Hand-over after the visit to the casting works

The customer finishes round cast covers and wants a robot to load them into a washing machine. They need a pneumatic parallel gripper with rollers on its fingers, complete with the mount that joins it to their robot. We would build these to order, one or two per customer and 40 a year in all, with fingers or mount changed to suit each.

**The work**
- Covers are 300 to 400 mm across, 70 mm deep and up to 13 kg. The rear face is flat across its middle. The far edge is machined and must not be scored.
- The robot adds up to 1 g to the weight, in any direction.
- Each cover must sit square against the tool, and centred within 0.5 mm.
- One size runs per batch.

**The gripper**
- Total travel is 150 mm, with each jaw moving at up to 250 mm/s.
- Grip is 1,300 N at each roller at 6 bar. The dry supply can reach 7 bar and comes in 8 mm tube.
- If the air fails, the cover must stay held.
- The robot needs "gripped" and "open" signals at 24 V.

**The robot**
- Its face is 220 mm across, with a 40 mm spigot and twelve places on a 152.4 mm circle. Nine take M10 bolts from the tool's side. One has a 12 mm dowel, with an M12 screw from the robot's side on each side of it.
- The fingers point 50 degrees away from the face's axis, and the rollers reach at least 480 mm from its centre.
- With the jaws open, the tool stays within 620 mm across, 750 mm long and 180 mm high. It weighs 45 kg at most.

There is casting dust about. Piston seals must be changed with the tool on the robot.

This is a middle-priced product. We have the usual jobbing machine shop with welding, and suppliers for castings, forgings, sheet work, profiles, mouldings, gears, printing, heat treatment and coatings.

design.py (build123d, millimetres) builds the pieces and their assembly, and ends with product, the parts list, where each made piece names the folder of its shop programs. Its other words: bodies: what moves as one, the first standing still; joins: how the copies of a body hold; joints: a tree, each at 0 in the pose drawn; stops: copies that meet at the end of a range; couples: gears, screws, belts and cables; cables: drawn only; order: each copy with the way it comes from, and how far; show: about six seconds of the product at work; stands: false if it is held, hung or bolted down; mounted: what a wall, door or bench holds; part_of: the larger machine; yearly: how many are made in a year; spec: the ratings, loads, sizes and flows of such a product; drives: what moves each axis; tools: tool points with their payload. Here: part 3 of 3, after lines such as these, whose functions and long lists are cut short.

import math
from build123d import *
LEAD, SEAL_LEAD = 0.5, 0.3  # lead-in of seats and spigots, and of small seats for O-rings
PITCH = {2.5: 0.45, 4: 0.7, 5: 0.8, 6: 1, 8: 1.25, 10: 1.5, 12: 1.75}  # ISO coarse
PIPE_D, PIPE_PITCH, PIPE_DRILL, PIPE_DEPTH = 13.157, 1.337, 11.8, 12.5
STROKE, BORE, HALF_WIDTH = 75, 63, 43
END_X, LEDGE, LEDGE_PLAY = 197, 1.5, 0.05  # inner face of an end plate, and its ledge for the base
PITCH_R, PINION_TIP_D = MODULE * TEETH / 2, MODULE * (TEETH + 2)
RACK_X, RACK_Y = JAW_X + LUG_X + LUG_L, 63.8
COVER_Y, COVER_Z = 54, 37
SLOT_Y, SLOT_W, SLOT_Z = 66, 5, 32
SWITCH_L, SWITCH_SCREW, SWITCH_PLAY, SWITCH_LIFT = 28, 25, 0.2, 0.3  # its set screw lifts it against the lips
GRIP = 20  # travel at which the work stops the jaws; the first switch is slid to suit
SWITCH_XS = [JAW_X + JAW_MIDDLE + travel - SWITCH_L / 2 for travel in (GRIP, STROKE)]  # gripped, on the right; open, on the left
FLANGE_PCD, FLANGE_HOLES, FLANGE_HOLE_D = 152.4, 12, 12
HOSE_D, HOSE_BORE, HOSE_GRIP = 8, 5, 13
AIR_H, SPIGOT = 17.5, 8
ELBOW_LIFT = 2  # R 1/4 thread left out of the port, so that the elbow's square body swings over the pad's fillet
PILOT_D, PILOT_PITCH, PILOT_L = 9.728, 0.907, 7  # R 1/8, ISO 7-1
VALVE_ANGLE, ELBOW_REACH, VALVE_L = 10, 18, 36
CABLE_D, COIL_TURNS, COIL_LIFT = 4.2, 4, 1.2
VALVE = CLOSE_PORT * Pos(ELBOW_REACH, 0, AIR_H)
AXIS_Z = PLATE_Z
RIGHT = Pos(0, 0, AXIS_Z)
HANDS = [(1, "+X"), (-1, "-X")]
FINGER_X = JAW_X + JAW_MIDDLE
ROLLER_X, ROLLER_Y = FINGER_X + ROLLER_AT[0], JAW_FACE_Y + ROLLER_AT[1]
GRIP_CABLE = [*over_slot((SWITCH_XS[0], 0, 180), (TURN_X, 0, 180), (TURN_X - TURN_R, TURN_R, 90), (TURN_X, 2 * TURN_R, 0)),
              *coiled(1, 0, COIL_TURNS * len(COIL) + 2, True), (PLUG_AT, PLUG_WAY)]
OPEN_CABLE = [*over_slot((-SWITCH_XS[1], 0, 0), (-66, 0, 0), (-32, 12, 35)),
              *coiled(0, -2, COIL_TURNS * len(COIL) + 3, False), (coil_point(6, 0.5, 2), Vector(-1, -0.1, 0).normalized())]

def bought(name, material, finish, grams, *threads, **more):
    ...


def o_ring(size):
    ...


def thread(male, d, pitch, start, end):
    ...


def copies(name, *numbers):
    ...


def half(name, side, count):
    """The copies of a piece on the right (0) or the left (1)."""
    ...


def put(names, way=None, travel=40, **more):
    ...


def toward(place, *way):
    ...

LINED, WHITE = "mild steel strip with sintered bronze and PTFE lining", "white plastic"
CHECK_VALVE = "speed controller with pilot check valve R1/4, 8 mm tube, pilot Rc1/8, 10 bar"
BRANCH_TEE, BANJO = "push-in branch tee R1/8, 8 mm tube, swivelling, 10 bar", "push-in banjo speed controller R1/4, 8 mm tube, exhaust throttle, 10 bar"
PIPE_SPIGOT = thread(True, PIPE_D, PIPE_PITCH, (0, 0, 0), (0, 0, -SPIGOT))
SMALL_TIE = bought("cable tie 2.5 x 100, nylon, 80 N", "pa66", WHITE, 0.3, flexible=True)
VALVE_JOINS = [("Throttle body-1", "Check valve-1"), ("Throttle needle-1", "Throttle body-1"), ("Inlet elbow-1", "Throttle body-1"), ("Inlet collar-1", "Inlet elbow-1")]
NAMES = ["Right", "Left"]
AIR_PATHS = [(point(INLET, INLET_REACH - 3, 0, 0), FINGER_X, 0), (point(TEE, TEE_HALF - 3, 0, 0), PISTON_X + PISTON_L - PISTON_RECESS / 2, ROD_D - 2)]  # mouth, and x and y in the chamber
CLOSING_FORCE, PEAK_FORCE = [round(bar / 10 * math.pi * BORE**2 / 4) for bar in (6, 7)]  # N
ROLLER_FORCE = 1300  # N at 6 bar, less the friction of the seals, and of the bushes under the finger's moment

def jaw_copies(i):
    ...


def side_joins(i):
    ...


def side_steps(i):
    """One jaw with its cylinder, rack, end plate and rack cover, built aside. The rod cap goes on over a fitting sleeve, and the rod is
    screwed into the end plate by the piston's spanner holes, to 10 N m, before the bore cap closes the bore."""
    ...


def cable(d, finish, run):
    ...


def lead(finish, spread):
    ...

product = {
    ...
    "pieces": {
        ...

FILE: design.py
        "Cap O-ring": o_ring("62x1.5"), "Bore cap O-ring": o_ring("61x1.5"), "Rod O-ring": o_ring("10.5x1.5"), "Feed O-ring": o_ring("6.8x1"), "Cross tube O-ring": o_ring("7.5x1.5"),
        "Port elbow": bought("street elbow R1/4 to Rc1/4, 10 bar", "brass", "#222226 paint", 42, thread(True, PIPE_D, PIPE_PITCH, (0, 0, ELBOW_LIFT), (0, 0, -SPIGOT)),
                             thread(False, PIPE_D, PIPE_PITCH, (ELBOW_REACH, 0, AIR_H), (ELBOW_REACH - SPIGOT - 1, 0, AIR_H))),
        "Check valve": bought(CHECK_VALVE, "brass", "nickel", 48, thread(True, PIPE_D, PIPE_PITCH, (0, 0, 0), (-SPIGOT, 0, 0)), thread(False, PILOT_D, PILOT_PITCH, (VALVE_L, 0, 0), (VALVE_L - PILOT_L - 2, 0, 0))),
        "Throttle body": bought(CHECK_VALVE, "pbt", WHITE, 7), "Throttle needle": bought(CHECK_VALVE, "brass", "nickel", 11),
        "Inlet elbow": bought(CHECK_VALVE, "pbt", WHITE, 7), "Inlet collar": bought(CHECK_VALVE, "pom", "orange plastic", 0.3),
        "Tee stud": bought(BRANCH_TEE, "brass", "brass", 12, thread(True, PILOT_D, PILOT_PITCH, (0, 0, 0), (0, 0, -PILOT_L))), "Tee body": bought(BRANCH_TEE, "pbt", WHITE, 6),
        "Vent valve": bought("hand vent valve R1/4, knurled screw, side outlet, 10 bar", "brass", "nickel", 43, PIPE_SPIGOT),
        "Banjo bolt": bought(BANJO, "brass", "brass", 31, PIPE_SPIGOT), "Banjo body": bought(BANJO, "pbt", WHITE, 6),
        "Air loop": bought("polyurethane air tube 8 x 5, 10 bar", "TPU", "black plastic", 6, tube=HOSE_D, flexible=True),
        "Magnet": bought("block magnet 15 x 5 x 4, N42, magnetised along its length", "neodymium", "nickel", 2.3),  # about 6 mT at the switch
        "Switch": bought("magnetic switch for T-slot, 3 mT, three-wire PNP, 24 V, 100 mA, with 3 m cable", "pbt", "black plastic", 3,
                         thread(False, 2.5, PITCH[2.5], (SWITCH_SCREW, 0, COVER_Z - SLOT_Z), (SWITCH_SCREW, 0, SWITCH_LIFT))),
        "Cable plug": bought("keyed cable plug, 3 pins, 60 V, 3 A", "pa66", WHITE, 1),
        "Coil tie": SMALL_TIE, "Rear tie": SMALL_TIE, "Leg tie": bought("cable tie 4.8 x 200, nylon, 220 N", "pa66", WHITE, 1, flexible=True),
        "Tube tie": bought("cable tie 3.6 x 370, nylon, 180 N", "pa66", WHITE, 1.5, flexible=True), "Tape band": bought("PVC tape, 17 wide, wound", "PVC", "black plastic", 8, flexible=True),
    },
    "bodies": {"frame": ["Backing plate-1"], "right jaw": jaw_copies(0), "left jaw": jaw_copies(1), "pinion": ["Pinion-1", "Pinion bush-1"],
               "right roller": ["Roller-1", "Roller bush-1"], "left roller": ["Roller-2", "Roller bush-2"]},
    "joins": [["Extension-1", "Backing plate-1", "weld"], ["Extension-1", "Flange-1", "weld"],  # MAG fillets, all round
              ["Plate weld-1", "Backing plate-1", "weld"], ["Flange weld-1", "Flange-1", "weld"],
              ["Tube tie-1", "Extension-1", "tie"], ["Tape band-1", "Extension-1", "glue"], ["Leg tie-1", "Bridge plate-1", "tie"],
              ["Pinion bush-1", "Pinion-1", "press"], ["Pinion axle-1", "Centre plate-1", "press"],
              *[[a, b, "press"] for a, b in VALVE_JOINS],  # one unit as sold: its body and elbow swivel, and its needle is screwed and has a lock nut
              ["Air loop-1", "Banjo body-1", "press"], ["Air loop-1", "Tee body-1", "press"],  # pushed in, and held by the fittings' grab rings
              *[[c, "Backing plate-1", "press"] for c in copies("Base dowel", 1, 2) + copies("Bridge dowel", *range(1, 5))],
              *[[f"Support pin-{n}", host, "press"] for n, host in enumerate(["Bridge plate-2", "Bridge plate-1"] * 2 + ["Bridge post-1"], 1)],
              *side_joins(0), *side_joins(1)],
    "joints": [
        {"name": "right jaw", "type": "slide", "on": "frame", "moves": "right jaw", "at": [FINGER_X, 0, AXIS_Z], "axis": [1, 0, 0], "range": [0, STROKE]},
        {"name": "left jaw", "type": "slide", "on": "frame", "moves": "left jaw", "at": [-FINGER_X, 0, AXIS_Z], "axis": [-1, 0, 0], "range": [0, STROKE]},
        {"name": "pinion", "type": "hinge", "on": "frame", "moves": "pinion", "at": [0, RACK_Y, AXIS_Z], "axis": [0, 1, 0]},
        {"name": "right roller", "type": "hinge", "on": "right jaw", "moves": "right roller", "at": [ROLLER_X, ROLLER_Y, AXIS_Z], "axis": [0, 0, 1]},
        {"name": "left roller", "type": "hinge", "on": "left jaw", "moves": "left roller", "at": [-ROLLER_X, ROLLER_Y, AXIS_Z], "axis": [0, 0, 1]},
    ],
    "stops": [{"joint": f"{NAMES[i].lower()} jaw", "at": end, "between": [f"{cap}-{i + 1}", buffer]}
              for i in (0, 1) for end, cap, buffer in zip((0, STROKE), ("Rod cap", "Bore cap"), half("Buffer", i, 2))],
    "couples": [{"follows": "pinion", "drive": "right jaw", "ratio": math.degrees(1 / PITCH_R), "between": ["Pinion-1", "Rack-1"]},
                {"follows": "left jaw", "drive": "pinion", "ratio": math.radians(PITCH_R), "between": ["Rack-2", "Pinion-1"]}],
    # Closing on the full bore, at 6 bar and at 7; opening gives 6% less. The check valve traps the grip, but there is no rod lock.
    "drives": [{"joint": f"{NAMES[i].lower()} jaw", "by": [f"Piston-{i + 1}", f"Jaw-{i + 1}"], "rated": CLOSING_FORCE, "peak": PEAK_FORCE, "speed": 250} for i in (0, 1)],

    "tools": [{"on": "Bridge post-1", "at": [0, ROLLER_Y, AXIS_Z], "payload_kg": 13}],
    # Air: 3 to 7 bar from the cell's 5/2 valve, in 8 mm tube. Close: inlet elbow, throttle, check valve, rear port, upper gallery, feed tubes.
    # Open: tee, which also pilots the check valve, air loop, banjo, front port, lower gallery, piston rods. The cross tubes take both to the right end.
    # The throttle at the check valve meters the air out on opening, and the banjo's on closing. The vent valve empties the closing side by hand.
    # 24 V DC, 0.2 A, from the cell's input card: Switch-1 (gripped) by the cable with the plug, Switch-2 (open) by the cable with bare leads.
    # The stop button and the valve belong to the cell; when the air is cut, the check valve keeps the grip only until air leaks behind it.
    "cables": [cable(CABLE_D, "#2a2a2c rubber", GRIP_CABLE), cable(CABLE_D, "#2a2a2c rubber", OPEN_CABLE), lead("brown plastic", 2), lead("blue plastic", -2), lead("black plastic", 0)],
    "order": [
        {"group": "mount", "steps": [put(["Backing plate-1"]), put(["Extension-1"], (0, 1, 0)), put(["Flange-1"], (0, 1, 0), 80),
                                     put(["Plate weld-1", "Flange weld-1"], in_place="poured"),
                                     put(copies("Base dowel", 1, 2) + copies("Bridge dowel", *range(1, 5)), (0, -1, 0), 20), put(["Tube tie-1"], in_place="tied"), put(["Tape band-1"], in_place="wound")]},
        *side_steps(0), *side_steps(1),
        {"group": "pinion", "steps": [put(["Pinion-1"]), put(["Pinion bush-1"], (0, -1, 0), 20)]},
        {"group": "base", "steps": [put(["Base-1"]), put(copies("Base insert", *range(1, 9)), (0, 1, 0), 25)]},
        {"group": "post", "steps": [put(["Bridge post-1"]), put(["Support pin-5"], (0, -1, 0), 20)]},
        put(["Centre plate-1"]), put(["Grease nipple-1"], (0, 0, -1), 15), put(["Pinion axle-1"], (0, 1, 0), 30),
        put([*copies("Rear guide", 1, 2), "Front guide-1", *copies("Cross tube", 1, 2)], (1, 0, 0), 230), put(copies("Cross tube O-ring", *range(1, 5)), in_place="opened"),
        # The end plates are free to slide on the guides until the base is in, and are drawn against it before the guides are screwed
        put(["@right side"], (1, 0, 0), 300), put(["@left side"], (-1, 0, 0), 300),
        put(["@pinion"], (0, 1, 0)), put(["@base"], (0, 1, 0), 50), put(copies("Centre plate screw", 1, 2), (0, 1, 0)),
        *[put(half("End plate screw", i, 2), (s, 0, 0), 50) for i, (s, _) in enumerate(HANDS)],
        *[put(half("Rear guide screw", i, 2) + half("Front guide screw", i, 1), (s, 0, 0)) for i, (s, _) in enumerate(HANDS)],
        put(copies("Rack cover screw", *range(1, 9)), (0, 1, 0)),
        *[put([f"@{NAMES[i].lower()} switch"], path=[[s * (END_X - LEAD - SWITCH_L - SWITCH_XS[i]), 0, 0], [0, 0, 20]]) for i, (s, _) in enumerate(HANDS)],
        put(["Port elbow-1"], (0, 0, 1), 20), put(["Check valve-1", "Throttle body-1", "Throttle needle-1", "Inlet elbow-1", "Inlet collar-1"], toward(VALVE, 1, 0, 0), 20),
        put(["Tee stud-1", "Tee body-1"], toward(VALVE, 1, 0, 0), 20), put(["Banjo bolt-1", "Banjo body-1"], (0, 0, 1), 30), put(["Air loop-1"], in_place="threaded"),
        put(["Vent valve-1"], (0, 0, 1), 20),
        put(["@mount"], (0, 1, 0)), put(copies("Mounting screw", *range(1, 9)), (0, 1, 0), 45),
        put(["@right finger"], (0, -1, 0)), put(["@left finger"], (0, -1, 0)), put(copies("Finger screw", *range(1, 9)), (0, -1, 0), 45),
        put(["@right bridge plate"], (0, -1, 0), 220), put(["@left bridge plate"], (0, -1, 0), 220), put(copies("Bridge screw", *range(1, 9)), (0, 1, 0)),
        put(["@post"], (0, -1, 0)), put(["Post screw-1"], (0, 0, 1), 30), put(["Post screw-2"], (0, 0, -1), 30),
        put(["Cable plug-1"], (0, 0, 1)), put([*copies("Coil tie", 1, 2), "Rear tie-1", "Leg tie-1"], in_place="tied"),
    ],
    "show": [{"move": {"right jaw": STROKE}, "seconds": 1.5}, {"move": {"right jaw": GRIP}, "seconds": 1.2},
             {"move": {"right jaw": 0, "right roller": -120, "left roller": 120}, "seconds": 1}, {"move": {"right jaw": STROKE, "right roller": 0, "left roller": 0}, "seconds": 1.2},
             {"move": {"right jaw": 0}, "seconds": 1.2}],
    "stands": False, "mounted": ["Flange-1"], "part_of": "industrial robot",
    "spec": {"grams": 38000,
             "flows": [{"of": "air", "bar": 6, "in": list(RIGHT.position + mouth), "out": [s * x, y, AXIS_Z], "bore": 3} for s, _ in HANDS for mouth, x, y in AIR_PATHS],
             "work": [{"drive": "right jaw", "by": "fluid", "out": "left jaw", "travel": STROKE, "newtons": ROLLER_FORCE, "rated": CLOSING_FORCE}],
             "volts": 24, "mates": [["Flange-1", f"PCD {FLANGE_PCD}"]],
             "loads": [{"in": "Jaw-1", "bar": 7}, {"in": "Jaw-2", "bar": 7}, *[{"on": f"Roller-{i + 1}", "newtons": PEAK_FORCE, "way": [s, 0, 0]} for i, (s, _) in enumerate(HANDS)]]},
}
